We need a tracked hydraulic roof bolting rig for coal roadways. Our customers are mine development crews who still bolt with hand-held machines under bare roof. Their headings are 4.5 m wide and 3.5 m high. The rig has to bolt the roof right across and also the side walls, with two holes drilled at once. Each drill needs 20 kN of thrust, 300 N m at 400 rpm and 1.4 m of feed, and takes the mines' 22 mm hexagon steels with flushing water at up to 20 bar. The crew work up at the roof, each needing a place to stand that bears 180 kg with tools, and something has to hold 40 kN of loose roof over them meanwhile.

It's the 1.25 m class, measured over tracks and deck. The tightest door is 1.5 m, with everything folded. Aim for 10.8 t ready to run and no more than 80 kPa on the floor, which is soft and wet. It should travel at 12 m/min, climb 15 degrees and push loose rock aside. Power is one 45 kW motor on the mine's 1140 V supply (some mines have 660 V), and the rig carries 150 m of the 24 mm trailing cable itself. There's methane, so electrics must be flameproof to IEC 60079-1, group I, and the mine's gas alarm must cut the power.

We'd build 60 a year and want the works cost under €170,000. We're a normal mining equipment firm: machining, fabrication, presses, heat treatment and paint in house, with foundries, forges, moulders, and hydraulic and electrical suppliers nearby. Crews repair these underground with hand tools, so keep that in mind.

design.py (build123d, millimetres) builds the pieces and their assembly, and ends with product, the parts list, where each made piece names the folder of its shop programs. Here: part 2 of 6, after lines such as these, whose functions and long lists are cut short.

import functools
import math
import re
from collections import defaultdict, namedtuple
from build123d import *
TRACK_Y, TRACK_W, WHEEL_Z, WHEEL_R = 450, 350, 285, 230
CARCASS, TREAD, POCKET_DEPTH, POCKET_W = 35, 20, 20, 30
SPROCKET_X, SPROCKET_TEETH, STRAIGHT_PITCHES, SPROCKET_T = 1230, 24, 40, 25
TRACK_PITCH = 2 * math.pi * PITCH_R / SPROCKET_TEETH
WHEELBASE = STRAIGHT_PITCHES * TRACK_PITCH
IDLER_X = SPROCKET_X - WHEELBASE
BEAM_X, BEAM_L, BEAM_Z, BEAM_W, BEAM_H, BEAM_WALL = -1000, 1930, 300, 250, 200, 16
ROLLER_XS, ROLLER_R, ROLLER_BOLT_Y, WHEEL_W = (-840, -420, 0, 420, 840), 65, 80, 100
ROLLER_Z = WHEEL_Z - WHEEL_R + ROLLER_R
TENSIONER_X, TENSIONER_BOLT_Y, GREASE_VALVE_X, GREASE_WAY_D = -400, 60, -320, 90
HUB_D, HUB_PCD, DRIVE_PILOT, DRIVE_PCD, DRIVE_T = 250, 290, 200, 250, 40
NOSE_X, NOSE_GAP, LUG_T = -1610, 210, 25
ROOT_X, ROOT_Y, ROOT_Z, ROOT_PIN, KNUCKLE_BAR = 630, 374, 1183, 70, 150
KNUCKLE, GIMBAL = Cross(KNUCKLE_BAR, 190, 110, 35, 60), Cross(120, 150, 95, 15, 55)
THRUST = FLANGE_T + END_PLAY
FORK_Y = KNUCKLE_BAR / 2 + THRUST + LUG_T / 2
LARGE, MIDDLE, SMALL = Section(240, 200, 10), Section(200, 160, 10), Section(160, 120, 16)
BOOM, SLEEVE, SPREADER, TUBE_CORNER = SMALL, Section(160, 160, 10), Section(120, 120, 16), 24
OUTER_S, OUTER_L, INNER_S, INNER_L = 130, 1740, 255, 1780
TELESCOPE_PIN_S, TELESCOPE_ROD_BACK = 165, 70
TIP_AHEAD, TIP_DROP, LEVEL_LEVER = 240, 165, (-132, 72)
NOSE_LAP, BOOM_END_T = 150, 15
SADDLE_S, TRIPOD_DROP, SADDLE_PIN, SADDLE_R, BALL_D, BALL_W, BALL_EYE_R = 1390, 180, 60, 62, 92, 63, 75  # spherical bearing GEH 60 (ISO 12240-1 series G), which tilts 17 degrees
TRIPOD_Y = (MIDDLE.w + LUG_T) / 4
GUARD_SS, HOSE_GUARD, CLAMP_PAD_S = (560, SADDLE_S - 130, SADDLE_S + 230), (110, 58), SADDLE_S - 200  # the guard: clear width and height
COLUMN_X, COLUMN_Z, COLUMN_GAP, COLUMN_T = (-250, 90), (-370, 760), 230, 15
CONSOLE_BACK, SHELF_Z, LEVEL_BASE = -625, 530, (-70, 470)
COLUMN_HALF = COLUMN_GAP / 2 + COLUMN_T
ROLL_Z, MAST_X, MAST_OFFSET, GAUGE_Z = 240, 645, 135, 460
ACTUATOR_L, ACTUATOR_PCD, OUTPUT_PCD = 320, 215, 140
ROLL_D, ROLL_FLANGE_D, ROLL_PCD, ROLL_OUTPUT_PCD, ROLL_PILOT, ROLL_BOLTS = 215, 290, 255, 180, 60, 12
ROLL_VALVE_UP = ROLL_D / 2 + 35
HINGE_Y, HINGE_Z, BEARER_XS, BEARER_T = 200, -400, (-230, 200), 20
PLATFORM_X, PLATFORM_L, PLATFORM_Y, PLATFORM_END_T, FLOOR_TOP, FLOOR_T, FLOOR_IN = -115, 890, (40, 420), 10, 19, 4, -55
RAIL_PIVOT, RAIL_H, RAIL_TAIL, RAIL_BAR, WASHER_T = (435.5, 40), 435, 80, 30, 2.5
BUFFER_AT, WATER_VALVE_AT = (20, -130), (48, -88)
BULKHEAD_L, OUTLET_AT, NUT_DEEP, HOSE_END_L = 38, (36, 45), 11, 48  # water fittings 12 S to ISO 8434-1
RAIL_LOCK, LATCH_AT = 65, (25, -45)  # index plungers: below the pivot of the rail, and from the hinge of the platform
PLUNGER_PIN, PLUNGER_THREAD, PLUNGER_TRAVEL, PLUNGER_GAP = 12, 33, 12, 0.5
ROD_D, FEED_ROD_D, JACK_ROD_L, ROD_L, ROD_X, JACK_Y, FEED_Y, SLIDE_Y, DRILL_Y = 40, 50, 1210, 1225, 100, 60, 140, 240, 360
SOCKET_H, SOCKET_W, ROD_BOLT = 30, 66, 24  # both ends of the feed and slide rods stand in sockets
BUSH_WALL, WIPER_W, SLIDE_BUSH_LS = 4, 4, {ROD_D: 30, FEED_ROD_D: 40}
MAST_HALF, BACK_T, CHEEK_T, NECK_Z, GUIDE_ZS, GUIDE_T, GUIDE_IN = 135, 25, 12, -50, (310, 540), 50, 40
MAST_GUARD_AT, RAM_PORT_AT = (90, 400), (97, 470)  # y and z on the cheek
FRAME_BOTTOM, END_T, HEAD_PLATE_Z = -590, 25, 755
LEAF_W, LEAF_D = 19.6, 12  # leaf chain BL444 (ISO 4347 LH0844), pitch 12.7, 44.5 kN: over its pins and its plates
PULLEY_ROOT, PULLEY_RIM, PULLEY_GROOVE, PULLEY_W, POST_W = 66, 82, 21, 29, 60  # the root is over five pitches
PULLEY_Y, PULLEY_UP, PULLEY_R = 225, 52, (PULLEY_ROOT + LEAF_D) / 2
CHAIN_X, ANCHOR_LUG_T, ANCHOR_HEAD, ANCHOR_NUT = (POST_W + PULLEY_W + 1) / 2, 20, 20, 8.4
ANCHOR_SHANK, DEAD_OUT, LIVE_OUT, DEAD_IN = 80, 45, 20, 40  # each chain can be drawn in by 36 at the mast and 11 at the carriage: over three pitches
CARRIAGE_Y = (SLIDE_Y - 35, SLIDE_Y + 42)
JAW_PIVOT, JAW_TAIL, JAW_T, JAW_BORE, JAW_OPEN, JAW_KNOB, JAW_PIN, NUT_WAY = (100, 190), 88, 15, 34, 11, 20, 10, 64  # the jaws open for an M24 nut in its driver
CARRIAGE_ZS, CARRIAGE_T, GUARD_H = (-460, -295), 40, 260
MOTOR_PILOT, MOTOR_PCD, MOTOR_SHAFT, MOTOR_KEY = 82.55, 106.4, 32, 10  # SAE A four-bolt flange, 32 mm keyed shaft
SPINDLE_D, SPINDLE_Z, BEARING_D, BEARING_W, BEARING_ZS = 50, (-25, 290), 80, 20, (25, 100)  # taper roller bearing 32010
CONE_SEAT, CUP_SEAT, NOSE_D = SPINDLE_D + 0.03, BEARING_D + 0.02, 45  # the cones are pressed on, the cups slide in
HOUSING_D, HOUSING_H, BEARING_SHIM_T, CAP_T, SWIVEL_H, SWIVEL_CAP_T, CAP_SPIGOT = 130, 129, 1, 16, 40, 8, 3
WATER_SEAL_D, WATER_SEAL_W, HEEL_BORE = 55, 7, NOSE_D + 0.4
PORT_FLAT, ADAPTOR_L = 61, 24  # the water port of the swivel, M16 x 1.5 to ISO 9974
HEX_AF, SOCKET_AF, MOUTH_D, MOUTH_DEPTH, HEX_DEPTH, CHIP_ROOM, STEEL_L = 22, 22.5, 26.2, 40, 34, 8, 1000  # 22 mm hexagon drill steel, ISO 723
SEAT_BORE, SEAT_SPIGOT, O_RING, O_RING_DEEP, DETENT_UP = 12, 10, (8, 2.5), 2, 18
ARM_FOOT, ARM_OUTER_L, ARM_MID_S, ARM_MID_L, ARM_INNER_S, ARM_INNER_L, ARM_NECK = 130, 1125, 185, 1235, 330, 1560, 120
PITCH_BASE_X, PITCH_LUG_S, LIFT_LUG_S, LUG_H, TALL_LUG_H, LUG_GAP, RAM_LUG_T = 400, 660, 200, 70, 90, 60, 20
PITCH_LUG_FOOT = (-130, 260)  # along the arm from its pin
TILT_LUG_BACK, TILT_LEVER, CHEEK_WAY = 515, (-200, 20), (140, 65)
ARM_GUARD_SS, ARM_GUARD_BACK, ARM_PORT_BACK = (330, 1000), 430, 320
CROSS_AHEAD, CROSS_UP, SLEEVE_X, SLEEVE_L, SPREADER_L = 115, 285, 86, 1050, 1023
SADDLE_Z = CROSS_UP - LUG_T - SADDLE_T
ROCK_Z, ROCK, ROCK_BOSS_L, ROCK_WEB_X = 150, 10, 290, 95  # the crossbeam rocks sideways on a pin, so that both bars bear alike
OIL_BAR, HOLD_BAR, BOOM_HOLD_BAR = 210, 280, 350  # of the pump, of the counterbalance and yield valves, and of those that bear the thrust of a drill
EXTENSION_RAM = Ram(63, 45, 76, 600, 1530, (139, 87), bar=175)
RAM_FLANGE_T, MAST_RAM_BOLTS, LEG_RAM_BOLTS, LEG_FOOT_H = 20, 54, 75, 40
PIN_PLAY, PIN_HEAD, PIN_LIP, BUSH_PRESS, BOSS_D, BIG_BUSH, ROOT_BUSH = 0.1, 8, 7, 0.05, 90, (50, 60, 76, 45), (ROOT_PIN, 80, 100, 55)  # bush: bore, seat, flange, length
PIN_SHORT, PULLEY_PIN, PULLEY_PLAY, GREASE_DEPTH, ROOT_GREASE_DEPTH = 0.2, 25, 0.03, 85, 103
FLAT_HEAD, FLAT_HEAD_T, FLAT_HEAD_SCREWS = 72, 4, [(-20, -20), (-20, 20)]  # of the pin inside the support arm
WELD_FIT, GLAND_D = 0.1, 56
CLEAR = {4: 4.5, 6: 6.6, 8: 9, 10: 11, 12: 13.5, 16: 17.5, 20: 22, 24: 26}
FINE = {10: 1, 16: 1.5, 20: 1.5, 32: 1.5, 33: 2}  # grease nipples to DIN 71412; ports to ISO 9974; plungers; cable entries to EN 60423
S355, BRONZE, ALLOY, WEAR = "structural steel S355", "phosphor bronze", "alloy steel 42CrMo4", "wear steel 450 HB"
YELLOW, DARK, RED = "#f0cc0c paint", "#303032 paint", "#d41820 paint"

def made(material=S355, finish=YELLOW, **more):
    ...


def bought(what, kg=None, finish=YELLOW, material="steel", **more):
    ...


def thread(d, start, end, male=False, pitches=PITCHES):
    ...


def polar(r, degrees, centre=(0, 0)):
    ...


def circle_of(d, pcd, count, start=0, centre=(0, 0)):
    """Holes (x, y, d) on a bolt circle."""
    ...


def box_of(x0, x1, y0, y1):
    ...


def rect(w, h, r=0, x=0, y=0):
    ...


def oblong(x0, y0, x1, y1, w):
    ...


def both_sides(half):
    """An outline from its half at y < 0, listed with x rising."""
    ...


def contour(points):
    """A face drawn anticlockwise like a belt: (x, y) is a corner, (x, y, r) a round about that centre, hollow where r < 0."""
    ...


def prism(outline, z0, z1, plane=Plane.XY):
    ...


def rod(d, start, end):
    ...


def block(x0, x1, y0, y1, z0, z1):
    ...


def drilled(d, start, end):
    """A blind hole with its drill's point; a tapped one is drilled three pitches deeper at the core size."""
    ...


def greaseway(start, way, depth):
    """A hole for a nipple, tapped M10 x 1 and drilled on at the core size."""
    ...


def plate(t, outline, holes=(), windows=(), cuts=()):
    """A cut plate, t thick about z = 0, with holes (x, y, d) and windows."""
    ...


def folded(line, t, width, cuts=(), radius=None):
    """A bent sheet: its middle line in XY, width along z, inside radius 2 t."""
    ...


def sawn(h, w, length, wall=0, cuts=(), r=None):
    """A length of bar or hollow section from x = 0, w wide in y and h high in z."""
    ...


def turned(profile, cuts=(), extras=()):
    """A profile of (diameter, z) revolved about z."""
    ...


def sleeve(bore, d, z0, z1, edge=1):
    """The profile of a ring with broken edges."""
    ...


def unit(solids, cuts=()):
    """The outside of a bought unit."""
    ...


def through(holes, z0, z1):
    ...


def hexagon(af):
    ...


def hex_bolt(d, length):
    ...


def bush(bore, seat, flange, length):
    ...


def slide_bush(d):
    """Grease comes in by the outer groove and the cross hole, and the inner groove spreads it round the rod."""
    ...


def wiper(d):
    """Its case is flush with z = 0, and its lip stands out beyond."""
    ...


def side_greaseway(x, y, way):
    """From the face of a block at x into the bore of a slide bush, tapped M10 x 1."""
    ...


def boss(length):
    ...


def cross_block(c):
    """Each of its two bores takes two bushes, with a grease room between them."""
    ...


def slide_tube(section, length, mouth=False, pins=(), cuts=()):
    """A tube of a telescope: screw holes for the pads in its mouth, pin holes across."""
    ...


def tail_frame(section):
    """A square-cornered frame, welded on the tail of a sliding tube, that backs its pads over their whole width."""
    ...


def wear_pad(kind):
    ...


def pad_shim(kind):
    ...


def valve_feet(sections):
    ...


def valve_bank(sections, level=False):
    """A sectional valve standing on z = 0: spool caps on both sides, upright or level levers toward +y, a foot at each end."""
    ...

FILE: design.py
@bought("cast track sprocket with rims, 24 teeth, pitch 63", 42, DARK)
def make_sprocket():
    tooth = ((-3.6, WHEEL_R - 3), (-1.6, WHEEL_R + POCKET_DEPTH - 0.5), (1.6, WHEEL_R + POCKET_DEPTH - 0.5), (3.6, WHEEL_R - 3))
    teeth = prism([polar(r, 360 * k / SPROCKET_TEETH + a) for k in range(SPROCKET_TEETH) for a, r in tooth], -SPROCKET_T / 2, SPROCKET_T / 2)
    rim = box_of(2 * WHEEL_R - 40, 2 * WHEEL_R, -WHEEL_W / 2, WHEEL_W / 2)
    return turned(rim, through([(0, 0, HUB_D + 0.5), *circle_of(CLEAR[16], HUB_PCD + 10, 8)], -SPROCKET_T, SPROCKET_T), [teeth])


def on_track(pitch, along, out):
    """A point of the track about the sprocket's centre: so far along from a pitch, and so far out from the wheels' centres."""
    half, k = divmod(pitch, SPROCKET_TEETH // 2 + STRAIGHT_PITCHES)
    wrapped = min(k, SPROCKET_TEETH // 2)
    angle = 360 * wrapped / SPROCKET_TEETH - 90
    x, y = polar(along, angle + 90, polar(out, angle, ((wrapped - k) * TRACK_PITCH, 0)))
    return (-WHEELBASE - x, -y) if half else (x, y)


@bought("rubber track 350 x 63 x 104 with steel cores, flame-resistant", 340, "#2c2c2e rubber", "rubber NR")
def make_track():
    loop = lambda r: contour(oblong(-WHEELBASE, 0, 0, 0, 2 * r))
    out, pitches = WHEEL_R + CARCASS, range(SPROCKET_TEETH + 2 * STRAIGHT_PITCHES)
    tread = [on_track(k, along, out + rise) for k in pitches for along, rise in ((-20, 0), (-12, TREAD), (12, TREAD), (20, 0))]
    pockets = [[on_track(k, along, WHEEL_R + rise) for along, rise in ((-17, -5), (-17, POCKET_DEPTH), (17, POCKET_DEPTH), (17, -5))] for k in pitches]
    with BuildPart() as part:
        with BuildSketch() as belt:
            Polygon(*tread, align=None)
            add(loop(WHEEL_R), mode=Mode.SUBTRACT)
        extrude(belt.sketch, amount=TRACK_W / 2, both=True)
        add([prism(p, -POCKET_W / 2, POCKET_W / 2) for p in pockets], mode=Mode.SUBTRACT)
        with BuildSketch(Plane.XY.offset(WHEEL_W / 2 + 2), Plane.XY.offset(-WHEEL_W / 2 - 22)) as guides:
            add(loop(WHEEL_R + 1))
            add(loop(WHEEL_R - 22), mode=Mode.SUBTRACT)
        extrude(guides.sketch, amount=20)
    return part.part


TRAVEL_DRIVE = "travel drive: axial piston motor, spring brake and two-stage planetary gearbox 50:1, 9 kN m"
HUB_FACE = BEAM_W / 2 - SPROCKET_T / 2


@bought(TRAVEL_DRIVE, 55, DARK, threads=[thread(16, (x, y, 0), (x, y, 25)) for x, y, _ in circle_of(16, DRIVE_PCD, 8, 22.5)])
def make_travel_motor():
    return turned([(0, -52), (170, -52), (DRIVE_PILOT, -35), (DRIVE_PILOT, 0), (290, 0), (290, 25), (150, 25), (150, 200), (0, 200)], through(circle_of(16, DRIVE_PCD, 8, 22.5), 0, 25), [block(-60, 60, -45, 45, -75, -40)])


@bought(TRAVEL_DRIVE, 60, DARK, threads=[thread(16, (x, y, HUB_FACE), (x, y, HUB_FACE - 25)) for x, y, _ in circle_of(16, HUB_PCD + 10, 8)])
def make_travel_hub():
    profile = [(150.1, 25.2), (HUB_D - 20, 25.2), (HUB_D - 20, 45), (HUB_D, 55), (HUB_D, HUB_FACE - 25), (335, HUB_FACE - 25), (335, HUB_FACE), (HUB_D, HUB_FACE), (HUB_D, 265), (HUB_D - 20, 275), (0, 275), (0, 200.2), (150.1, 200.2)]
    return turned(profile, through(circle_of(16, HUB_PCD + 10, 8), HUB_FACE - 25, HUB_FACE))


IDLER = "track idler 460 with yoke, recoil spring and grease tensioner"
TENSIONER_S, YOKE_UP = TENSIONER_X - IDLER_X, BEAM_Z - WHEEL_Z
YOKE_H = BEAM_H / 2 - BEAM_WALL


@bought(IDLER, 62, DARK, threads=[thread(16, (TENSIONER_S, y, YOKE_UP + YOKE_H), (TENSIONER_S, y, YOKE_UP + YOKE_H - 30)) for y in (-TENSIONER_BOLT_Y, TENSIONER_BOLT_Y)])
def make_idler_yoke():
    guide = rect(BEAM_W - 2 * BEAM_WALL - 1, 2 * YOKE_H - 0.5, 12, 0, YOKE_UP + 0.25)
    arms = [prism([(0, 0, 45), (260, -35), (260, 45)], y, y + 35, Plane.XZ) for y in (-WHEEL_W / 2 - 35.5, WHEEL_W / 2 + 0.5)]
    coils = [rod(145, (x, 0, YOKE_UP), (x + 26, 0, YOKE_UP)) for x in range(390, 700, 40)]
    solids = [*arms, rod(60, (0, -60, 0), (0, 60, 0)), prism(guide, 245, 380, Plane.YZ), *coils, rod(95, (370, 0, YOKE_UP), (TENSIONER_S, 0, YOKE_UP)), prism(guide, TENSIONER_S - 25, TENSIONER_S + 25, Plane.YZ)]
    valve = GREASE_VALVE_X - IDLER_X
    solids += [rod(36, (TENSIONER_S, 0, YOKE_UP), (valve + 18, 0, YOKE_UP)), rod(22, (valve, -70, YOKE_UP), (valve, 70, YOKE_UP))]  # grease and release valves
    return unit(solids, through([(TENSIONER_S, y, 16) for y in (-TENSIONER_BOLT_Y, TENSIONER_BOLT_Y)], YOKE_UP + YOKE_H - 30, YOKE_UP + YOKE_H))


@bought(IDLER, 75, DARK)
def make_idler_wheel():
    w, d = WHEEL_W / 2, 2 * WHEEL_R
    half = [(60.1, -w), (130, -w), (150, -20), (d - 70, -20), (d - 50, -w), (d, -w)]
    return turned(both_sides(half))


ROLLER = "sealed track roller 130 with shaft and feet"
ROLLER_UP = BEAM_Z - BEAM_H / 2 - ROLLER_Z


@bought(ROLLER, 6, DARK)
def make_roller_shaft():
    feet = [block(-30, 30, y - 28, y + 28, -14, ROLLER_UP) for y in (-ROLLER_BOLT_Y + 1.5, ROLLER_BOLT_Y - 1.5)]
    return unit([rod(50, (0, -55, 0), (0, 55, 0)), *feet], through([(0, y, CLEAR[16]) for y in (-ROLLER_BOLT_Y, ROLLER_BOLT_Y)], -20, ROLLER_UP))


@bought(ROLLER, 9, DARK)
def make_roller():
    return turned(sleeve(50.1, 2 * ROLLER_R, -WHEEL_W / 2, WHEEL_W / 2, 2))


@bought("bolt-on load ring M20, 4 t", 1.3, RED)
def make_load_ring():
    return unit([Pos(0, -47, 14) * Solid.make_torus(47, 12), rod(54, (0, 0, 0), (0, 0, 28))], [rod(CLEAR[20], (0, 0, 0), (0, 0, 28))])


# ---- Booms
@made()
def make_knuckle():
    return cross_block(KNUCKLE)


@made()
def make_gimbal():
    return cross_block(GIMBAL)


@made()
def make_outer_boom():
    return slide_tube(MIDDLE, OUTER_L, mouth=True, pins=[TELESCOPE_PIN_S - OUTER_S])


@made()
def make_inner_boom():
    return slide_tube(BOOM, INNER_L, pins=[INNER_L - TELESCOPE_ROD_BACK])


@made()
def make_boom_cheek():
    return plate(LUG_T, [(0, 0, 70), (OUTER_S, -78), (370, -38, 40), (370, 38, 40), (OUTER_S, 78)], [(0, 0, ROOT_PIN), (TELESCOPE_PIN_S, 0, 40)])


@made()
def make_boom_saddle():
    return plate(20, [(-90, -90), (0, -TRIPOD_DROP, SADDLE_R), (110, -90), (110, 78), (-90, 78)], [(0, -TRIPOD_DROP, SADDLE_PIN)])


@made()
def make_saddle_rib():  # carries the pin between the two rod eyes
    return plate(LUG_T, [(-100, -MIDDLE.h / 2), (0, -TRIPOD_DROP, SADDLE_R), (110, -MIDDLE.h / 2)], [(0, -TRIPOD_DROP, SADDLE_PIN)])


@made()
def make_saddle_rim():
    return plate(12, [(-85, 72), (-55, -55, 30), (75, -55, 30), (105, 72), (85, 72), (75, -55, -10), (-55, -55, -10), (-65, 72)])


@made()
def make_clamp_pad():
    return plate(12, rect(100, 130, 8), [(x, z, 12) for x in (-30, 30) for z in (-45, 45)])


def collar(section):
    return plate(20, rect(section.w + 40, section.h + 40, 25), windows=[rect(section.w + WELD_FIT, section.h + WELD_FIT, 2 * section.wall)])


@made()
def make_collar():
    return collar(MIDDLE)


@made()
def make_boom_nose():
    end, low, top = -TIP_AHEAD, TIP_DROP - BOOM.h / 2, TIP_DROP + BOOM.h / 2
    outline = [(end - NOSE_LAP, low), (end + 40, -10), (0, 0, 62), (end + 90, top), (end - NOSE_LAP, top)]
    return plate(20, outline, [(0, 0, BOSS_D + WELD_FIT), (*LEVEL_LEVER, 40), (end - TELESCOPE_ROD_BACK, TIP_DROP, 40)])


@made()
def make_boom_end():  # keeps the end of the inner tube square between the nose plates; the telescope's hose passes through it
    return plate(BOOM_END_T, rect(BOOM.w, BOOM.h), windows=[rect(72, 70, 20)])


@made()
def make_hose_guard():
    w, h = HOSE_GUARD[0] / 2 + 3, HOSE_GUARD[1] + 3
    return folded([(-w, 0), (-w, h), (w, h), (w, 0)], 6, 30, radius=8)


@made()
def make_short_boss():
    return boss(KNUCKLE_BAR)


@made()
def make_arm_boss():
    return boss(NOSE_GAP - 2 * THRUST)


@made()
def make_tip_boss():
    return boss(COLUMN_GAP - 2 * THRUST)


@made(BRONZE, "bronze")
def make_big_bush():
    return bush(*BIG_BUSH)


@made(BRONZE, "bronze")
def make_root_bush():
    return bush(*ROOT_BUSH)


@made(BRONZE, "bronze")
def make_small_bush():
    return slide_bush(ROD_D)


@made(BRONZE, "bronze")
def make_feed_bush():
    return slide_bush(FEED_ROD_D)


@bought("rod wiper 40 x 48 x 4, polyurethane in a steel case, to press in", 0.008, "black rubber", "TPU")
def make_small_wiper():
    return wiper(ROD_D)


@bought("rod wiper 50 x 58 x 4, polyurethane in a steel case, to press in", 0.01, "black rubber", "TPU")
def make_feed_wiper():
    return wiper(FEED_ROD_D)


@made()
def make_small_tail():
    return tail_frame(SMALL)


@made(BRONZE, "bronze")
def make_narrow_pad():
    return wear_pad("Narrow")


@made(BRONZE, "bronze")
def make_broad_pad():
    return wear_pad("Broad")


@made(finish="steel")
def make_narrow_shim():
    return pad_shim("Narrow")


@made(finish="steel")
def make_broad_shim():
    return pad_shim("Broad")


EYE_ROOM = TRIPOD_Y - (BALL_W + LUG_T) / 2


@made(finish="zinc steel")
def make_eye_spacer():
    return plate(2, [(0, 0, SADDLE_PIN / 2 + 7)], [(0, 0, SADDLE_PIN + 0.5)])


# ---- Heads
@made()
def make_head_side():
    (back, front), (low, top) = COLUMN_X, COLUMN_Z
    outline = [(back, low), (front, low), (front, top), (CONSOLE_BACK, top), (CONSOLE_BACK, SHELF_Z - 15), (back - 130, 230, -130)]
    window = box_of(CONSOLE_BACK + 30, 35, SHELF_Z + 15, top - 20)
    return plate(COLUMN_T, outline, [(0, 0, 50), (*LEVEL_BASE, 40), (-105, -150, 120), (*BUFFER_AT, 10)], [window, oblong(-130, 335, -60, 290, 110)])


@made()
def make_head_front():
    return plate(20, box_of(-COLUMN_GAP / 2, COLUMN_GAP / 2, COLUMN_Z[0], SHELF_Z - 10), [(0, GAUGE_Z, 20)])


@made()
def make_head_foot():
    return plate(15, box_of(COLUMN_X[0] - 5, 330, -COLUMN_HALF - 5, COLUMN_HALF + 5), windows=[rect(120, 120, 30, -80)])


@made()
def make_bearer():
    y, z = HINGE_Y + LATCH_AT[0], LATCH_AT[1]
    outline = [(-HINGE_Y, 0, 22), (-y, z, 20), (-120, -50), (120, -50), (y, z, 20), (HINGE_Y, 0, 22), (170, -8), (135, -8), (135, 15), (-135, 15), (-135, -8), (-170, -8)]
    return plate(BEARER_T, outline, [h for s in (-1, 1) for h in ((s * HINGE_Y, 0, 16.5), (s * y, z, 20))])


@made()
def make_toe_board():
    return plate(8, [(COLUMN_X[1] + 5, 0), (325, 0), (310, 85, 15), (COLUMN_X[1] + 5, 100)])


VALVE_X, SHELF_WAY_X = (CONSOLE_BACK + COLUMN_X[1]) / 2 - 10, -265


@made()
def make_head_shelf():
    return plate(10, box_of(CONSOLE_BACK + 10, COLUMN_X[1], -COLUMN_GAP / 2, COLUMN_GAP / 2), [(5, 0, 22), (CONSOLE_BACK + 40, 90, 22), (*WATER_VALVE_AT, 20.5), *((VALVE_X + x, y, 10) for x, y in valve_feet(10))], [rect(190, 130, 20, SHELF_WAY_X)])


@made()
def make_head_back():
    return plate(10, box_of(-COLUMN_GAP / 2, COLUMN_GAP / 2, SHELF_Z - 10, COLUMN_Z[1]), [(0, SHELF_Z + 80, 20)])


@made()
def make_hood():
    w = COLUMN_HALF - 6
    slots = [prism(oblong(y, x - 25, y, x + 25, 16), -65, -50, Plane.XZ) for x in (-130, 130) for y in (-42, 42)]
    return folded([(-w, 0), (-w, 32), (-70, 58), (70, 58), (w, 32), (w, 0)], 6, COLUMN_X[1] - CONSOLE_BACK, slots)


@made()
def make_hood_tail():
    w = COLUMN_HALF - 6
    return folded([(-w, -55), (-w, 35), (w, 35), (w, -55)], 6, 90)


ROLL_SEAT, ROLL_OUTPUT = (circle_of(16, pcd, ROLL_BOLTS, 15) for pcd in (ROLL_PCD, ROLL_OUTPUT_PCD))
ROLL_ACTUATOR = f"helical rotary actuator 10 kN m, 270 degrees, holds 16.7 kN m on its counterbalance valves of {BOOM_HOLD_BAR} bar"


@made()
def make_actuator_seat():
    return plate(25, [(0, 0, ROLL_FLANGE_D / 2)], ROLL_SEAT)


@bought(ROLL_ACTUATOR, 56)
def make_roll_housing():
    profile = [(0, 0), (ROLL_FLANGE_D, 0), (ROLL_FLANGE_D, 25), (ROLL_D, 25), (ROLL_D, 250), (ROLL_D + 8, 255), (ROLL_D + 8, 290), (140.1, 290), (140.1, 30), (0, 30)]
    return turned(profile, through([(x, y, CLEAR[16]) for x, y, _ in ROLL_SEAT], 0, 25), [block(-30, 30, 90, ROLL_VALVE_UP, 110, 210), rod(26, (0, ROLL_VALVE_UP - 17, 95), (0, ROLL_VALVE_UP - 17, 225))])


@bought(ROLL_ACTUATOR, 38, threads=[thread(16, (x, y, ACTUATOR_L), (x, y, ACTUATOR_L - 28)) for x, y, _ in ROLL_OUTPUT])
def make_roll_shaft():
    pilot = ROLL_PILOT - 0.05
    profile = [(0, 30.1), (140, 30.1), (140, 290.1), (ROLL_D, 290.1), (ROLL_D, ACTUATOR_L), (pilot, ACTUATOR_L), (pilot, ACTUATOR_L + 9), (pilot - 2, ACTUATOR_L + 10), (0, ACTUATOR_L + 10)]
    return turned(profile, through(ROLL_OUTPUT, ACTUATOR_L - 28, ACTUATOR_L))


ACTUATOR = "helical rotary actuator 4 kN m, 270 degrees, with counterbalance valve"


@bought(ACTUATOR, 42)
def make_actuator_housing():
    profile = [(0, 0), (250, 0), (250, 25), (180, 25), (180, 250), (188, 255), (188, 290), (120.1, 290), (120.1, 30), (0, 30)]
    return turned(profile, through(circle_of(CLEAR[16], ACTUATOR_PCD, 6), 0, 25), [block(-35, 35, 80, 128, 110, 210), rod(26, (0, 110, 95), (0, 110, 225))])


@bought(ACTUATOR, 24, threads=[thread(16, (x, y, ACTUATOR_L), (x, y, ACTUATOR_L - 28)) for x, y, _ in circle_of(16, OUTPUT_PCD, 4, 45)])
def make_actuator_shaft():
    return turned([(0, 30.1), (120, 30.1), (120, 290.1), (175, 290.1), (175, ACTUATOR_L), (0, ACTUATOR_L)], through(circle_of(16, OUTPUT_PCD, 4, 45), ACTUATOR_L - 28, ACTUATOR_L))


BRACKET_X = COLUMN_X[1] + 25 + ACTUATOR_L
BRACKET_Y = MAST_OFFSET - ACTUATOR_L


@made()
def make_bracket_back():
    return plate(25, [(BRACKET_Y, -115), (0, 0, 115), (BRACKET_Y, 115)], [(0, 0, ROLL_PILOT), *((x, y, CLEAR[16]) for x, y, _ in ROLL_OUTPUT)])


@made()
def make_bracket_side():
    return plate(25, [(BRACKET_X - MAST_X, -115), (0, 0, 130), (BRACKET_X - MAST_X, 115)], circle_of(16, ACTUATOR_PCD, 6, 30))


@made()
def make_bracket_gusset():
    return plate(15, [(0, 0), (95, 0), (95, 25), (15, 180), (0, 180)])


@bought("ten-section load-sensing hand lever valve, 100 L/min, with pressure limiters: telescope 170, feed 130, jack 30, jaws 70 bar", 52, "#34363c paint", "cast iron")
def make_head_valve():
    return valve_bank(10)


@bought("six-section load-sensing hand lever valve, 100 L/min, with a pressure limiter on each section", 34, "#34363c paint", "cast iron")
def make_body_valve():
    return valve_bank(6, level=True)


STUD = [thread(20, (0, 0, 0), (0, 0, -10), True, FINE)]


@bought("flameproof latching stop button, 24 V, M20 x 1.5", 0.5, RED, threads=STUD)
def make_stop_button():
    return turned([(0, -10), (20, -10), (20, 0), (46, 0), (46, 25), (30, 28), (30, 42), (66, 45), (62, 58), (35, 66), (0, 68)])


@bought("flameproof start button, 24 V, M20 x 1.5", 0.3, threads=STUD)
def make_start_button():
    return turned([(0, -10), (20, -10), (20, 0), (46, 0), (46, 34), (32, 34), (32, 26), (28, 26), (28, 32), (0, 32)])


@bought("pressure gauge 100 mm, 400 bar, back entry M20 x 1.5", 0.8, "stainless steel", threads=STUD)
def make_gauge():
    return turned([(0, -10), (20, -10), (20, 0), (30, 0), (30, 15), (96, 15), (100, 55), (90, 55), (90, 52), (0, 52)])


@bought("tank breather and filler, M20 x 1.5", 0.6, threads=STUD)
def make_breather():
    return turned([(0, -10), (20, -10), (20, 0), (40, 0), (40, 30), (80, 30), (80, 75), (60, 85), (0, 85)])


BULKHEAD = [thread(20, (0, 0, 0), (0, 0, -BULKHEAD_L), True, FINE)]


@bought("stainless bulkhead water coupling DN10, M20 x 1.5", 0.2, "stainless steel", "stainless steel 316", threads=BULKHEAD)
def make_water_inlet():
    return turned([(10, -BULKHEAD_L), (20, -BULKHEAD_L), (20, 0), (40, 0), (40, 30), (10, 30)])


OUTLET_END = (OUTLET_AT[0], 0, OUTLET_AT[1])


@bought("bulkhead angle ball valve DN10 for water, 40 bar, both ends M20 x 1.5 with 24 degree cone", 0.4, "brass", "brass", threads=[*BULKHEAD, thread(20, OUTLET_END, (22, 0, OUTLET_AT[1]), True, FINE)])
def make_water_valve():  # it drops into a plain hole, and a nut holds it
    profile, centre = [(10, -BULKHEAD_L), (20, -BULKHEAD_L), (20, 0), (34, 0), (34, 70), (14, 70), (14, 84), (0, 84), (0, 55), (10, 55)], (0, 0, OUTLET_AT[1])
    return turned(profile, [rod(8, centre, OUTLET_END)], [rod(20, (8, 0, OUTLET_AT[1]), OUTLET_END), block(0, 60, -8, 8, 78, 84)])


@bought("stainless stud coupling M16 x 1.5 with soft seal, to M20 x 1.5 with 24 degree cone", 0.07, "stainless steel", "stainless steel 316", threads=[thread(16, (0, 0, 0), (0, 0, -12), True, FINE), thread(20, (0, 0, ADAPTOR_L), (0, 0, 10), True, FINE)])
def make_water_adaptor():
    return unit([rod(16, (0, 0, -12), (0, 0, 0)), prism(hexagon(22), 0, 10), rod(20, (0, 0, 0), (0, 0, ADAPTOR_L))], [rod(8, (0, 0, -12), (0, 0, ADAPTOR_L))])


@bought("stainless crimped hose end DN8, swivel nut M20 x 1.5, cone with O-ring", 0.08, "stainless steel", "stainless steel 316", threads=[thread(20, (0, 0, -NUT_DEEP), (0, 0, 0), pitches=FINE)])
def make_water_hose_end():  # it seats on z = 0
    return unit([prism(hexagon(24), -NUT_DEEP, 8), rod(14, (0, 0, 0), (0, 0, 18)), rod(20, (0, 0, 14), (0, 0, HOSE_END_L))], [rod(20, (0, 0, -NUT_DEEP), (0, 0, 0)), rod(7, (0, 0, 0), (0, 0, HOSE_END_L))])


@bought("plunger-operated 2/2 pilot valve, 210 bar, M20 x 1.5", 0.2, "zinc steel", threads=STUD)
def make_limit_valve():  # stops the feed before its frame reaches the jaws
    return turned([(0, -10), (20, -10), (20, 0), (30, 0), (30, 22), (12, 22), (12, 32), (0, 32)])


PLUNGER = "index plunger M20x1.5, pin 12, travel 12, with rest position"


@bought(PLUNGER, 0.066, "zinc steel", threads=[thread(20, (0, 0, -1), (0, 0, -PLUNGER_THREAD), True, FINE)])
def make_plunger_body():
    return unit([rod(20, (0, 0, -PLUNGER_THREAD), (0, 0, 0)), prism(hexagon(22), 0, 10)], [rod(PLUNGER_PIN + 0.06, (0, 0, -PLUNGER_THREAD), (0, 0, 10))])


@bought(PLUNGER, 0.066, "blackened steel")
def make_plunger_pin():
    tip = -PLUNGER_THREAD - PLUNGER_TRAVEL
    return turned([(0, tip), (PLUNGER_PIN - 2, tip), (PLUNGER_PIN, tip + 1), (PLUNGER_PIN, 10.3), (20, 10.3), (22, 20), (33, 29), (31, 36), (16, 42), (0, 42.3)])


@bought("screw plug M20 x 1.5", 0.1, "zinc steel", threads=STUD)
def make_screw_plug():
    return hex_bolt(20, 10)

BUFFER_H = HINGE_Y - FLOOR_TOP - COLUMN_HALF


@bought("rubber buffer 40 x 51 with M10 stud", 0.1, "black rubber", "rubber NR", threads=[thread(10, (0, 0, 0), (0, 0, -14), male=True)])
def make_buffer():
    return turned([(0, -14), (10, -14), (10, 0), (40, 0), (34, BUFFER_H), (0, BUFFER_H)])


# ---- Platforms (x along the hinge, y outboard)
JOIST_L, JOIST_TOP = PLATFORM_L - 2 * PLATFORM_END_T, FLOOR_TOP - FLOOR_T
POST_X = JOIST_L / 2 - WASHER_T - RAIL_BAR / 2


@made()
def make_platform_joist():
    return sawn(40, 30, JOIST_L, 3)


@made()
def make_platform_arm():
    inner, outer = PLATFORM_Y
    notch = [(inner + 30.3, JOIST_TOP), (inner + 30.3, JOIST_TOP - 40), (inner - 0.3, JOIST_TOP - 40), (inner - 0.3, JOIST_TOP)]
    return plate(15, [(-110, JOIST_TOP), (-110, -10), (0, -60), (100, -60), (outer - 30, -25), (outer - 30, JOIST_TOP), *notch], [(0, 0, 16.5), (*LATCH_AT, PLUNGER_PIN + 0.2), (LATCH_AT[1], -LATCH_AT[0], PLUNGER_PIN + 0.2)])


@made()
def make_platform_end():
    lock = (RAIL_PIVOT[0], RAIL_PIVOT[1] - RAIL_LOCK)
    outline = [(PLATFORM_Y[0], -30), (lock[0] - 45, -30), (*lock, 22), (*RAIL_PIVOT, 22), (RAIL_PIVOT[0] - 45, FLOOR_TOP + 6), (PLATFORM_Y[0], FLOOR_TOP + 6)]
    return plate(PLATFORM_END_T, outline, [(*RAIL_PIVOT, 12.5), (*lock, 20)])


@made()
def make_platform_floor():
    inner, outer = PLATFORM_Y
    slots = [rect(82, 10, 0, 104 * (k - 3.5 + 0.5 * (row % 2)), inner + 45 + 29 * row) for row in range(11) for k in range(8 - row % 2)]
    bearers = sorted(s * (x - PLATFORM_X) for x in BEARER_XS for s in (-1, 1))
    notches = [(x + dx, y) for x in bearers for dx, y in ((-13, FLOOR_IN), (-13, inner - 5), (13, inner - 5), (13, FLOOR_IN))]
    return plate(FLOOR_T, [(-JOIST_L / 2, FLOOR_IN), *notches, *box_of(-JOIST_L / 2, JOIST_L / 2, FLOOR_IN, outer - 4)[1:]], windows=slots)


@made()
def make_rail_post():
    return sawn(RAIL_BAR, RAIL_BAR, RAIL_TAIL + RAIL_H - RAIL_BAR, cuts=[rod(d, (x, -RAIL_BAR, 0), (x, RAIL_BAR, 0)) for x, d in ((RAIL_TAIL, 12.5), (RAIL_TAIL - RAIL_LOCK, PLUNGER_PIN + 0.2))])


@made()
def make_top_rail():
    return sawn(RAIL_BAR, RAIL_BAR, 2 * POST_X + RAIL_BAR, 3)


# ---- Masts
@made()
def make_mast_back():
    half, top = MAST_HALF + CHEEK_T + 3, GUIDE_ZS[1] + GUIDE_T / 2 + 10
    return plate(BACK_T, [(0, 0, 105), (half, NECK_Z), (half, top), (-half, top), (-half, NECK_Z)], circle_of(CLEAR[16], OUTPUT_PCD, 4, 45))


GUIDE_Y, GUIDE_W = (JACK_Y + FEED_Y) / 2, JACK_Y + FEED_Y - 2 * BACK_T
GUIDED = {JACK_Y: ROD_D, FEED_Y: FEED_ROD_D}


@made()
def make_guide_block():
    holes = [(x - GUIDE_IN, y - GUIDE_Y, d) for y, rod_d in GUIDED.items() for x, d in ((ROD_X, rod_d + 2 * BUSH_WALL), (MAST_RAM_BOLTS, 10))]
    return sawn(GUIDE_T, GUIDE_W, MAST_HALF - GUIDE_IN, cuts=[*through(holes, -GUIDE_T, GUIDE_T), *(side_greaseway(MAST_HALF - GUIDE_IN, y - GUIDE_Y, -1) for y in GUIDED)])


@made()
def make_mast_cheek():
    """It runs down past the flange of the actuator, and makes a channel of the neck. The nipples of the guide blocks lie sunk in it."""
    front, top, (y, z) = BACK_T + GUIDE_W - 10, GUIDE_ZS[1] + GUIDE_T / 2, RAM_PORT_AT
    nipples = [(rod_y, guide_z, 22) for rod_y in GUIDED for guide_z in GUIDE_ZS]
    return plate(CHEEK_T, [(BACK_T, NECK_Z), (BACK_T + 40, NECK_Z), (front, GUIDE_ZS[0] - 60), (front, top), (BACK_T, top)], nipples, [rect(44, 64, 15, y, z - 10)])


ANCHOR_Y = PULLEY_Y - PULLEY_R


@made()
def make_anchor_lug():
    out = ANCHOR_Y - BACK_T - GUIDE_W
    return sawn(ANCHOR_LUG_T, 25, out + 12, cuts=through([(out, 0, CLEAR[10])], -ANCHOR_LUG_T, ANCHOR_LUG_T))


@made()
def make_anchor_post():  # between the two guide blocks
    return sawn(25, 25, GUIDE_ZS[1] - GUIDE_ZS[0] - GUIDE_T)


@bought("anchor bolt M10 x 80, 10.9, with its pin, for leaf chain BL444", 0.08, "blackened steel", threads=[thread(10, (0, 0, 0), (0, 0, -ANCHOR_SHANK), male=True)])
def make_chain_anchor():
    pin_z = ANCHOR_HEAD - LEAF_D / 2
    return unit([rod(10, (0, 0, -ANCHOR_SHANK), (0, 0, 0)), block(-8.5, 8.5, -LEAF_D / 2, LEAF_D / 2, 0, ANCHOR_HEAD), rod(5, (-LEAF_W / 2, 0, pin_z), (LEAF_W / 2, 0, pin_z))])


def mast_rod(d, length, bolt):
    """Ground 0.1 under size; it is 0.06 under over the chrome, in bushes that close to 0.01 over."""
    return turned(box_of(0, d - PIN_PLAY, 0, length), [drilled(bolt, (0, 0, z), (0, 0, z + way * (bolt + 16))) for z, way in ((0, 1), (length, -1))])


@made("hardened shaft steel", "chrome")
def make_mast_rod():
    return mast_rod(ROD_D, JACK_ROD_L, 16)


@made("hardened shaft steel", "chrome")
def make_slide_rod():
    return mast_rod(ROD_D, ROD_L, ROD_BOLT)


@made("hardened shaft steel", "chrome")
def make_frame_rod():
    return mast_rod(FEED_ROD_D, ROD_L, ROD_BOLT)


FRAME_HOLES = [(x, y, CLEAR[ROD_BOLT]) for x in (-ROD_X, ROD_X) for y in (FEED_Y, SLIDE_Y)]
FRAME_EDGE, FRAME_HALF = (FEED_Y - 38, SLIDE_Y + 33), ROD_X + SOCKET_W / 2


@made()
def make_feed_top():
    return plate(END_T, box_of(-FRAME_HALF, FRAME_HALF, *FRAME_EDGE), [*FRAME_HOLES, (0, FEED_Y, CLEAR[16])])


@made()
def make_feed_bottom():
    near, far = FRAME_EDGE
    return plate(END_T, [(-FRAME_HALF, near), (-41, near), (0, FEED_Y, -41), (41, near), (FRAME_HALF, near), (FRAME_HALF, far), (-FRAME_HALF, far)], FRAME_HOLES)


@made()
def make_rod_socket():  # welded on an end plate, it holds one feed and one slide rod square
    near, far = FRAME_EDGE
    return sawn(SOCKET_H, SOCKET_W, far - near, cuts=through([(FEED_Y - near, 0, FEED_ROD_D), (SLIDE_Y - near, 0, ROD_D)], -SOCKET_H, SOCKET_H))


@made()
def make_pulley_post():
    return sawn(50, POST_W, PULLEY_UP + 25, cuts=[rod(PULLEY_PIN, (PULLEY_UP, -POST_W, 0), (PULLEY_UP, POST_W, 0)), rod(8, (PULLEY_UP, 0, 0), (PULLEY_UP + 25, 0, 0))])


@made(ALLOY, "zinc steel")
def make_pulley():
    w, groove = PULLEY_W / 2, PULLEY_GROOVE / 2
    return turned(both_sides([(WRAPPED_BUSH_OD, -w), (PULLEY_RIM, -w), (PULLEY_RIM, -groove), (PULLEY_ROOT, -groove)]))


WRAPPED_BUSH_BORE = 25  # shaft diameter
WRAPPED_BUSH_OD = 28  # housing bore
WRAPPED_BUSH_L = 20  # length
WRAPPED_BUSH_WALL = 1.5  # wall thickness
WRAPPED_BUSH_CH = 1  # length of the 20 degree lead-in outside


@bought("wrapped composite bush 25 x 28 x 20", 0.019, "grey steel")
def make_pulley_bush():
    lead = WRAPPED_BUSH_CH * math.tan(math.radians(20))
    with BuildPart() as bush:
        Cylinder(WRAPPED_BUSH_OD / 2, WRAPPED_BUSH_L, align=(Align.CENTER, Align.CENTER, Align.MIN))
        chamfer(bush.edges().filter_by(GeomType.CIRCLE), WRAPPED_BUSH_CH, lead, reference=bush.faces().filter_by(GeomType.CYLINDER)[0])
        Cylinder(WRAPPED_BUSH_BORE / 2, 3 * WRAPPED_BUSH_L, mode=Mode.SUBTRACT)
        chamfer(bush.edges().filter_by(GeomType.CIRCLE).filter_by(lambda e: abs(e.radius - WRAPPED_BUSH_BORE / 2) < 0.01), 0.2 * WRAPPED_BUSH_WALL)
        with Locations((0, -WRAPPED_BUSH_OD / 2, 0)):
            Box(0.1 + 0.008 * WRAPPED_BUSH_OD, WRAPPED_BUSH_OD, 3 * WRAPPED_BUSH_L, mode=Mode.SUBTRACT)  # the joint
    return bush.part


SLIDE_BORES = [(x, SLIDE_Y, ROD_D + 2 * BUSH_WALL) for x in (-ROD_X, ROD_X)]
ANCHOR_HOLES = [(x, PULLEY_Y + PULLEY_R, 10) for x in (-CHAIN_X, CHAIN_X)]
GUARD_HALF, GUARD_FRONT = 84, DRILL_Y + 85


@made()
def make_drill_shelf():
    near, far = CARRIAGE_Y
    outline = [(-MAST_HALF, near), (MAST_HALF, near), (MAST_HALF, far), (GUARD_HALF, far), (GUARD_HALF - 14, GUARD_FRONT - 14, 14), (14 - GUARD_HALF, GUARD_FRONT - 14, 14), (-GUARD_HALF, far), (-MAST_HALF, far)]
    return plate(CARRIAGE_T, outline, [*SLIDE_BORES, *ANCHOR_HOLES, (0, DRILL_Y, MOTOR_PILOT + 0.05), *circle_of(CLEAR[12], MOTOR_PCD, 4, 45, (0, DRILL_Y))], cuts=[side_greaseway(s * MAST_HALF, SLIDE_Y, -s) for s in (-1, 1)])


@made()
def make_carriage_block():
    (near, far), middle = CARRIAGE_Y, sum(CARRIAGE_Y) / 2
    holes = through([(x + MAST_HALF, y - middle, d) for x, y, d in SLIDE_BORES + ANCHOR_HOLES], -CARRIAGE_T, CARRIAGE_T)
    return sawn(CARRIAGE_T, far - near, 2 * MAST_HALF, cuts=[*holes, *(side_greaseway((1 + s) * MAST_HALF, SLIDE_Y - middle, -s) for s in (-1, 1))])


@made()
def make_carriage_web():
    return plate(15, rect(130, CARRIAGE_ZS[1] - CARRIAGE_ZS[0] - CARRIAGE_T))


@made()
def make_drill_guard():
    x, y = GUARD_HALF + 3, GUARD_FRONT + 3
    return folded([(x, y - 135), (x, y), (-x, y), (-x, y - 135)], 6, GUARD_H)


@made()
def make_head_plate():
    far, tip, way = SLIDE_Y + 25, DRILL_Y + 40, NUT_WAY / 2
    half = [(MAST_HALF - 10, 30, 10), (MAST_HALF - 10, far, 10), (way + 56, far + 60, -20), (way + 24, tip - 10, 10), (way, tip)]
    outline = [*half, (0, DRILL_Y, -way), *((-p[0], *p[1:]) for p in half[::-1])]
    return plate(END_T, outline, [(x, JACK_Y, CLEAR[16]) for x in (-ROD_X, 0, ROD_X)] + [(0, FEED_Y, 20), *((s * JAW_PIVOT[0], JAW_PIVOT[1], 8) for s in (-1, 1))])


@made(ALLOY, "zinc steel")
def make_spike():
    return turned([(0, 0), (38, 0), (40, 1), (40, 70), (6, 110), (0, 110)], [drilled(16, (0, 0, 0), (0, 0, 30))])


def jaw(s, arm):
    """Half of the rod guide about its pivot, on the side s of the drill line; arm is the outline that keeps it in step with the other half."""
    x, y = -JAW_PIVOT[0], DRILL_Y - JAW_PIVOT[1]
    outline = [(0, -JAW_TAIL, 12), (0, 0, 24), (x + 40, y + 22, 10), (x + 0.5, y + 36), (x + 0.5, y), (x + 8, y), (x + 8, y - 40), (-42, 45), *arm]
    notch = rod(JAW_BORE, (s * x, y, -JAW_T), (s * x, y, JAW_T))
    return plate(JAW_T, [(s * p[0], *p[1:]) for p in outline[::s]], [(0, 0, JAW_PIN + 0.1), (0, -JAW_TAIL, 8)], cuts=[notch])


@made(WEAR)
def make_finger_jaw():
    x = -JAW_PIVOT[0]
    return jaw(1, [(-42, 14), (x + 10, 5), (x, 0, JAW_KNOB / 2), (x + 10, -5), (-22, -20)])


@made(WEAR)
def make_fork_jaw():
    x, slot = -JAW_PIVOT[0], JAW_KNOB / 2 + 0.15
    return jaw(-1, [(-42, 24), (x - 10, slot + 8), (x - 10, slot), (x + 6, 0, -slot), (x - 10, -slot), (x - 10, -slot - 8), (-22, -24)])


GREASE_Z, CAP_Z = (sum(BEARING_ZS) + BEARING_W) / 2, HOUSING_H + BEARING_SHIM_T
SEAL_Z, SWIVEL_Z = BEARING_ZS[1] + BEARING_W + 2, (CAP_Z + CAP_T, CAP_Z + CAP_T + SWIVEL_H)
WATER_Z, SEAT_Z, STACK_HOLES = sum(SWIVEL_Z) / 2, SPINDLE_Z[1] - MOUTH_DEPTH - HEX_DEPTH, circle_of(CLEAR[8], MOTOR_PCD, 4, 45)


@made()
def make_spindle_housing():
    pilot = MOTOR_PILOT - 0.05
    profile = [(70, -10), (pilot - 2, -10), (pilot, -9), (pilot, 0), (HOUSING_D, 0), (HOUSING_D, HOUSING_H), (CUP_SEAT + 2, HOUSING_H), (CUP_SEAT, HOUSING_H - 1), (CUP_SEAT, BEARING_ZS[0]), (70, BEARING_ZS[0])]
    below = [drilled(12, (x, y, 0), (x, y, 26)) for x, y, _ in circle_of(12, MOTOR_PCD, 4, 45)]
    above = [drilled(8, (x, y, HOUSING_H), (x, y, HOUSING_H - 18)) for x, y, _ in STACK_HOLES]
    return turned(profile, [*below, *above, *greaseway((*polar(HOUSING_D / 2, -45), GREASE_Z), (*polar(1, 135), 0), 30)])


@made(finish="steel")
def make_bearing_shim():  # chosen to leave the spindle 0.05 of end play
    return plate(BEARING_SHIM_T, [(0, 0, HOUSING_D / 2)], [(0, 0, BEARING_D + 0.5), *STACK_HOLES])


@made()
def make_bearing_cap():
    """It holds the upper cup and backs the lower water seal; what leaks past that seal leaves by two weep holes above the shaft seal."""
    low, top, spigot, lip, drain = SEAL_Z - 2, SWIVEL_Z[0], BEARING_D - 0.1, WATER_SEAL_D - 0.1, SEAL_Z + SHAFT_SEAL_W
    outside = [(70, low), (spigot - 1, low), (spigot, low + 0.5), (spigot, CAP_Z), (HOUSING_D, CAP_Z), (HOUSING_D, top), (lip, top), (lip, top + CAP_SPIGOT)]
    inside = [(HEEL_BORE, top + CAP_SPIGOT), (HEEL_BORE, top - 3), (56, top - 3), (56, drain), (SHAFT_SEAL_OD, drain), (SHAFT_SEAL_OD, SEAL_Z), (70, SEAL_Z)]
    return turned(outside + inside, [*through(STACK_HOLES, low, top), rod(5, (0, -HOUSING_D, drain + 7), (0, HOUSING_D, drain + 7))])


@made("stainless steel 304", "stainless steel")
def make_water_swivel():
    (low, top), seat = SWIVEL_Z, CAP_SPIGOT + WATER_SEAL_W + 1
    inside = [(WATER_SEAL_D, top), (WATER_SEAL_D, top - seat), (50, top - seat), (50, low + seat), (WATER_SEAL_D, low + seat), (WATER_SEAL_D, low)]
    port = [block(PORT_FLAT, HOUSING_D, -HOUSING_D, HOUSING_D, low, top), rod(16, (PORT_FLAT - 15, 0, WATER_Z), (PORT_FLAT, 0, WATER_Z)), rod(16 - FINE[16], (0, 0, WATER_Z), (PORT_FLAT, 0, WATER_Z))]
    return turned([(HOUSING_D, low), (HOUSING_D, top), *inside], [*through(STACK_HOLES, low, top), *port])


@made()
def make_swivel_cap():  # backs the upper water seal
    low, top, lip = SWIVEL_Z[1], SWIVEL_Z[1] + SWIVEL_CAP_T, WATER_SEAL_D - 0.1
    profile = [(HEEL_BORE, low - CAP_SPIGOT), (lip, low - CAP_SPIGOT), (lip, low), (HOUSING_D, low), (HOUSING_D, top - 2), (HOUSING_D - 4, top), (HEEL_BORE, top)]
    return turned(profile, through(STACK_HOLES, low, top))


@made(ALLOY, "ground steel")
def make_spindle():
    (low, top), d, pilot = SPINDLE_Z, CONE_SEAT, SPINDLE_D - 0.5
    a, b, mouth, floor = BEARING_ZS[0] + BEARING_W, BEARING_ZS[1], top - MOUTH_DEPTH, SEAT_Z - CHIP_ROOM
    outside = [(pilot - 2, low), (pilot, low + 1), (pilot, a - BEARING_W - 2), (d, a - BEARING_W), (d, a), (58, a), (58, b), (d, b), (d, b + BEARING_W - 1), (d - 1, b + BEARING_W), (NOSE_D, b + BEARING_W), (NOSE_D, top - 4), (NOSE_D - 3, top)]
    socket = [(MOUTH_D + 6, top), (MOUTH_D, top - 3), (MOUTH_D, mouth), (SOCKET_AF, mouth - 3), (SOCKET_AF, floor), (SEAT_BORE, floor), (SEAT_BORE, floor - SEAT_SPIGOT - 3), (0, floor - SEAT_SPIGOT - 3)]
    keyway = block(0, MOTOR_SHAFT / 2 + 3.3, -MOTOR_KEY / 2, MOTOR_KEY / 2, low, low + 48)
    water = [drilled(SEAT_BORE - 0.2, (0, 0, floor), (0, 0, WATER_Z - 5)), rod(5, (0, -d, WATER_Z), (0, d, WATER_Z))]
    detent = rod(8, (0, 0, SEAT_Z + DETENT_UP), (0, d, SEAT_Z + DETENT_UP))
    return turned([*outside, *socket, (0, low + 52), (MOTOR_SHAFT + 0.05, low + 52), (MOTOR_SHAFT + 0.05, low)], [keyway, prism(hexagon(SOCKET_AF), SEAT_Z, mouth), *water, detent])


@made(ALLOY, "blackened steel")
def make_steel_seat():  # a hard floor for the drill steel, with the O-ring that seals it
    spigot, head, ring, low = SEAT_BORE + 0.07, SOCKET_AF - 0.2, O_RING[0] + 2 * O_RING[1], -CHIP_ROOM - SEAT_SPIGOT
    return turned([(6, low), (spigot - 1, low), (spigot, low + 0.5), (spigot, -CHIP_ROOM), (head, -CHIP_ROOM), (head, 0), (ring, 0), (ring, -O_RING_DEEP), (6, -O_RING_DEEP)])


@bought("ORING 8x2.5")
def make_seat_ring():
    with BuildPart() as part:
        Torus(sum(O_RING) / 2, O_RING[1] / 2)
    return part.part


DETENT = "ball plunger M8 x 16, slot, stainless steel, 15 to 30 N"
BALL_PLUNGER_D = 8  # thread, M
BALL_PLUNGER_L = 16  # body length, without the nose
BALL_PLUNGER_NOSE = 4.5  # ball diameter
BALL_PLUNGER_S = 1.5  # stroke; the nose stands out as far
BALL_PLUNGER_SLOT = 1.2  # screwdriver slot's width; 0 with a hexagon socket
BALL_PLUNGER_HEX = 0  # hexagon socket across flats; 0 with a slot
BALL_PLUNGER_DEEP = 1.5  # depth of the slot or socket


@bought(DETENT, 0.0048, "stainless steel", "stainless steel 303", threads=[thread(8, (0, 0, -16), (0, 0, 0), male=True)])
def make_detent_body():
    r = BALL_PLUNGER_NOSE / 2
    lip = 0.12 * r
    mouth = math.sqrt(r * r - max(0, r - BALL_PLUNGER_S - lip) ** 2) + 0.02
    with BuildPart() as body:
        with Locations((0, 0, -BALL_PLUNGER_L / 2)):
            Cylinder(BALL_PLUNGER_D / 2, BALL_PLUNGER_L)
        chamfer(body.edges().filter_by(GeomType.CIRCLE), 0.08 * BALL_PLUNGER_D)
        with Locations((0, 0, -lip / 2)):
            Cylinder(mouth, lip, mode=Mode.SUBTRACT)  # rolled in, keeps the ball
        with Locations((0, 0, -lip - 0.3 * BALL_PLUNGER_L)):
            Cylinder(r + 0.05, 0.6 * BALL_PLUNGER_L, mode=Mode.SUBTRACT)  # room for the spring
        if BALL_PLUNGER_SLOT:
            with Locations((0, 0, BALL_PLUNGER_DEEP / 2 - BALL_PLUNGER_L)):
                Box(2 * BALL_PLUNGER_D, BALL_PLUNGER_SLOT, BALL_PLUNGER_DEEP, mode=Mode.SUBTRACT)
        else:
            with BuildSketch(Plane.XY.offset(-BALL_PLUNGER_L)):
                RegularPolygon(BALL_PLUNGER_HEX / 2, 6, major_radius=False)
            extrude(amount=BALL_PLUNGER_DEEP, mode=Mode.SUBTRACT)
    return body.part


@bought(DETENT, 0.00037, "stainless steel", "stainless steel 420")
def make_detent_ball():
    with BuildPart() as ball:
        with Locations((0, 0, BALL_PLUNGER_S - BALL_PLUNGER_NOSE / 2)):
            Sphere(BALL_PLUNGER_NOSE / 2)
    return ball.part


ORBITAL = "orbital hydraulic motor 160 mL, 350 N m, 500 rpm"


@bought(ORBITAL, 7.1)
def make_orbital_motor():
    solids = [prism(rect(104, 104, 14), -18, 0), rod(MOTOR_PILOT, (0, 0, 0), (0, 0, 6)), rod(84, (0, 0, -150), (0, 0, 0)), block(-24, 24, -62, 0, -140, -60)]
    return unit(solids, [rod(35.1, (0, 0, -100), (0, 0, 6)), rod(60.1, (0, 0, -100), (0, 0, -70)), *through(circle_of(CLEAR[12], MOTOR_PCD, 4, 45), -18, 0)])


@bought(ORBITAL, 1.6, "steel")
def make_orbital_shaft():
    return unit([rod(35, (0, 0, -99.9), (0, 0, 6)), rod(60, (0, 0, -99.9), (0, 0, -70.1)), rod(MOTOR_SHAFT, (0, 0, 0), (0, 0, 64)), block(0, MOTOR_SHAFT / 2 + 3, -MOTOR_KEY / 2, MOTOR_KEY / 2, 18, 60)])


TAPER = "taper roller bearing 32010, 50 x 80 x 20"


@bought(TAPER, 0.12, "ground steel", "bearing steel 100Cr6")
def make_bearing_cup():
    return turned([(68.1, 0), (BEARING_D, 0), (BEARING_D, 15.5), (76.1, 15.5)])


@bought(TAPER, 0.3, "ground steel", "bearing steel 100Cr6")
def make_bearing_cone():
    return turned([(SPINDLE_D, 1), (68.5, 1), (76, 15.5), (66, BEARING_W), (SPINDLE_D, BEARING_W)])


SHAFT_SEAL_D = 45  # shaft diameter
SHAFT_SEAL_OD = 62  # outer diameter, of the housing's bore
SHAFT_SEAL_W = 8  # width
SHAFT_SEAL_DUST = 0  # dust lips: 0 for type A, 1 for type AS


@bought("rotary shaft seal 45 x 62 x 8, type A, nbr", 0.025, "black rubber", "rubber NBR")
def make_shaft_seal():
    r, h, w = SHAFT_SEAL_D / 2, (SHAFT_SEAL_OD - SHAFT_SEAL_D) / 2, SHAFT_SEAL_W  # h is the room between shaft and housing
    ring = [(0.93, 0), (1, 0.1), (1, 0.9), (0.93, 1), (0.76, 1), (0.72, 0.95), (0.72, 0.28)]
    # the lip touches the shaft at 0.72 of the width: steep (45 deg) on the oil side, shallow (25 deg) on the air side
    lip = [(0.3, 0.28), (0.25, 0.42), (0.3, 0.56), (0.3, 0.76), (0.36, 0.8), (0.36, 0.88), (0.3, 0.95), (0.23, 0.95), (0, 0.72), (0.205, 0.28), (0.22, 0)]
    with BuildPart() as seal:
        with BuildSketch(Plane.XZ):
            with BuildLine():
                Polyline(*[(r + a * h, b * w) for a, b in ring], *[(r + a * w, b * w) for a, b in lip], close=True)
            make_face()
            with Locations((r + 0.34 * w, 0.66 * w)):
                Circle(0.07 * w)  # the garter spring, in its groove, a little to the air side of the edge
            if SHAFT_SEAL_DUST:
                with BuildLine():
                    Polyline(*[(r + a * w, b * w) for a, b in [(0.25, 0.02), (0.25, 0.2), (0, 0.1), (0, 0.04)]], close=True)
                make_face()
        revolve(axis=Axis.Z)
    return seal.part


@bought("spring-energised rotary seal 45 x 55 x 7 for water, carbon-filled PTFE, 50 bar at 2 m/s", 0.008, "black plastic", "PTFE", flexible=True)
def make_water_seal():  # its heel lies on z = 0, and both lips are drawn as the spring spreads them
    bore, rim, w, spread = NOSE_D, WATER_SEAL_D, WATER_SEAL_W, 0.7
    lips = [(rim + spread, w - 1), (rim - 0.5, w), (rim - 2, w), (rim - 3, 1.5), (bore + 3, 1.5), (bore + 2, w), (bore + 0.5, w), (bore - spread, w - 1)]
    return turned([(bore + 0.3, 0), (rim - 0.1, 0), (rim - 0.1, w / 2), *lips, (bore + 0.3, w / 2)])


@bought("hollow starter drill steel, hexagon 22 x 1000, with 32 mm two-wing bit", 3.3, "grey steel")
def make_drill_steel():  # longer steels and couplings follow it, through the open jaws
    groove = turned([(30, DETENT_UP - 6), (30, DETENT_UP + 6), (19.4, DETENT_UP + 1), (19.4, DETENT_UP - 1)])
    return unit([prism(hexagon(HEX_AF), 0, STEEL_L - 30), turned([(0, STEEL_L - 40), (32, STEEL_L - 40), (32, STEEL_L - 8), (0, STEEL_L)])], [rod(6, (0, 0, 0), (0, 0, STEEL_L)), groove])


# ---- Roof support
EXTENSION_BASE_S = 50
ARM_TOP = ARM_INNER_S + ARM_INNER_L + ARM_NECK


@made()
def make_outer_arm():
    return slide_tube(LARGE, ARM_OUTER_L, mouth=True)


@made()
def make_arm_collar():
    return collar(LARGE)


@made()
def make_middle_tail():
    return tail_frame(MIDDLE)


@made()
def make_middle_arm():
    screws = [rod(6, (EXTENSION_BASE_S - x, 0, z), (EXTENSION_BASE_S - x, MIDDLE.w, z)) for x, z in FLAT_HEAD_SCREWS]
    return slide_tube(MIDDLE, ARM_MID_L, mouth=True, pins=[EXTENSION_BASE_S], cuts=screws)


EXTENSION_ROD_S = ARM_MID_S + EXTENSION_BASE_S + EXTENSION_RAM.closed


@made()
def make_inner_arm():
    s = ARM_TOP - ARM_PORT_BACK - ARM_INNER_S
    return slide_tube(SMALL, ARM_INNER_L, pins=[EXTENSION_ROD_S - ARM_INNER_S], cuts=[rod(46, (s, 0, -10), (s, -SMALL.w, -10))])


@made()
def make_pitch_lug():  # its long foot spreads the pull of the cylinder over the wall of the arm
    (low, high), toe = PITCH_LUG_FOOT, 10 - LUG_H
    return plate(RAM_LUG_T, [(low, -LUG_H), (high, -LUG_H), (high, toe), (0, 0, 42), (low, toe)], [(0, 0, 40)])


@made()
def make_arm_foot_plate():
    return plate(20, rect(LARGE.w, LARGE.h, 15), [(0, -LARGE.h / 2 + 35, 30)])


@made()
def make_arm_foot_lug():
    return plate(LUG_T, [(0, 0, 68), (ARM_FOOT - 20, -115), (ARM_FOOT - 20, 115)], [(0, 0, BOSS_D + WELD_FIT)])


@made()
def make_arm_top_plate():
    return plate(20, rect(SMALL.w + 20, SMALL.h, 15))


@made()
def make_arm_top_lug():
    return plate(20, [(0, 0, 62), (20 - ARM_NECK, 72), (20 - ARM_NECK, -72)], [(0, 0, BOSS_D + WELD_FIT)])


@made(ALLOY, "zinc steel")
def make_plain_pin():  # it slides in; its flat head is screwed to the tube, and tapped for a puller
    d, end = 40 - PIN_PLAY, -MIDDLE.w
    profile = [(0, end), (d - 3, end), (d, end + 1.5), (d, 0), (FLAT_HEAD, 0), (FLAT_HEAD, FLAT_HEAD_T - 1), (FLAT_HEAD - 2, FLAT_HEAD_T), (0, FLAT_HEAD_T)]
    return turned(profile, [drilled(12, (0, 0, FLAT_HEAD_T), (0, 0, FLAT_HEAD_T - 22)), *through([(x, y, CLEAR[6]) for x, y in FLAT_HEAD_SCREWS], 0, FLAT_HEAD_T)])


@made()
def make_cross_cheek():
    """The saddle stops on the outer edge of its top."""
    rock = math.radians(ROCK)
    top = ROCK_Z + (SADDLE_Z - ROCK_Z - (FORK_Y + LUG_T / 2) * math.sin(rock)) / math.cos(rock)
    outline = [(*TILT_LEVER, 48), (0, 0, 70), (CROSS_AHEAD + 135, ROCK_Z - 75), (CROSS_AHEAD + 135, top), (CROSS_AHEAD - 135, top)]
    return plate(LUG_T, outline, [(0, 0, 50), (*TILT_LEVER, 40), (*CHEEK_WAY, 36)])


@made()
def make_rocker_web():  # between the cheeks
    half = FORK_Y - LUG_T / 2
    return plate(LUG_T, [(-half, -70), (half, -70), (half, 35), (0, 0, 64), (-half, 35)], [(0, 0, BOSS_D + WELD_FIT)])


@made()
def make_rocker_boss():
    return boss(ROCK_BOSS_L)
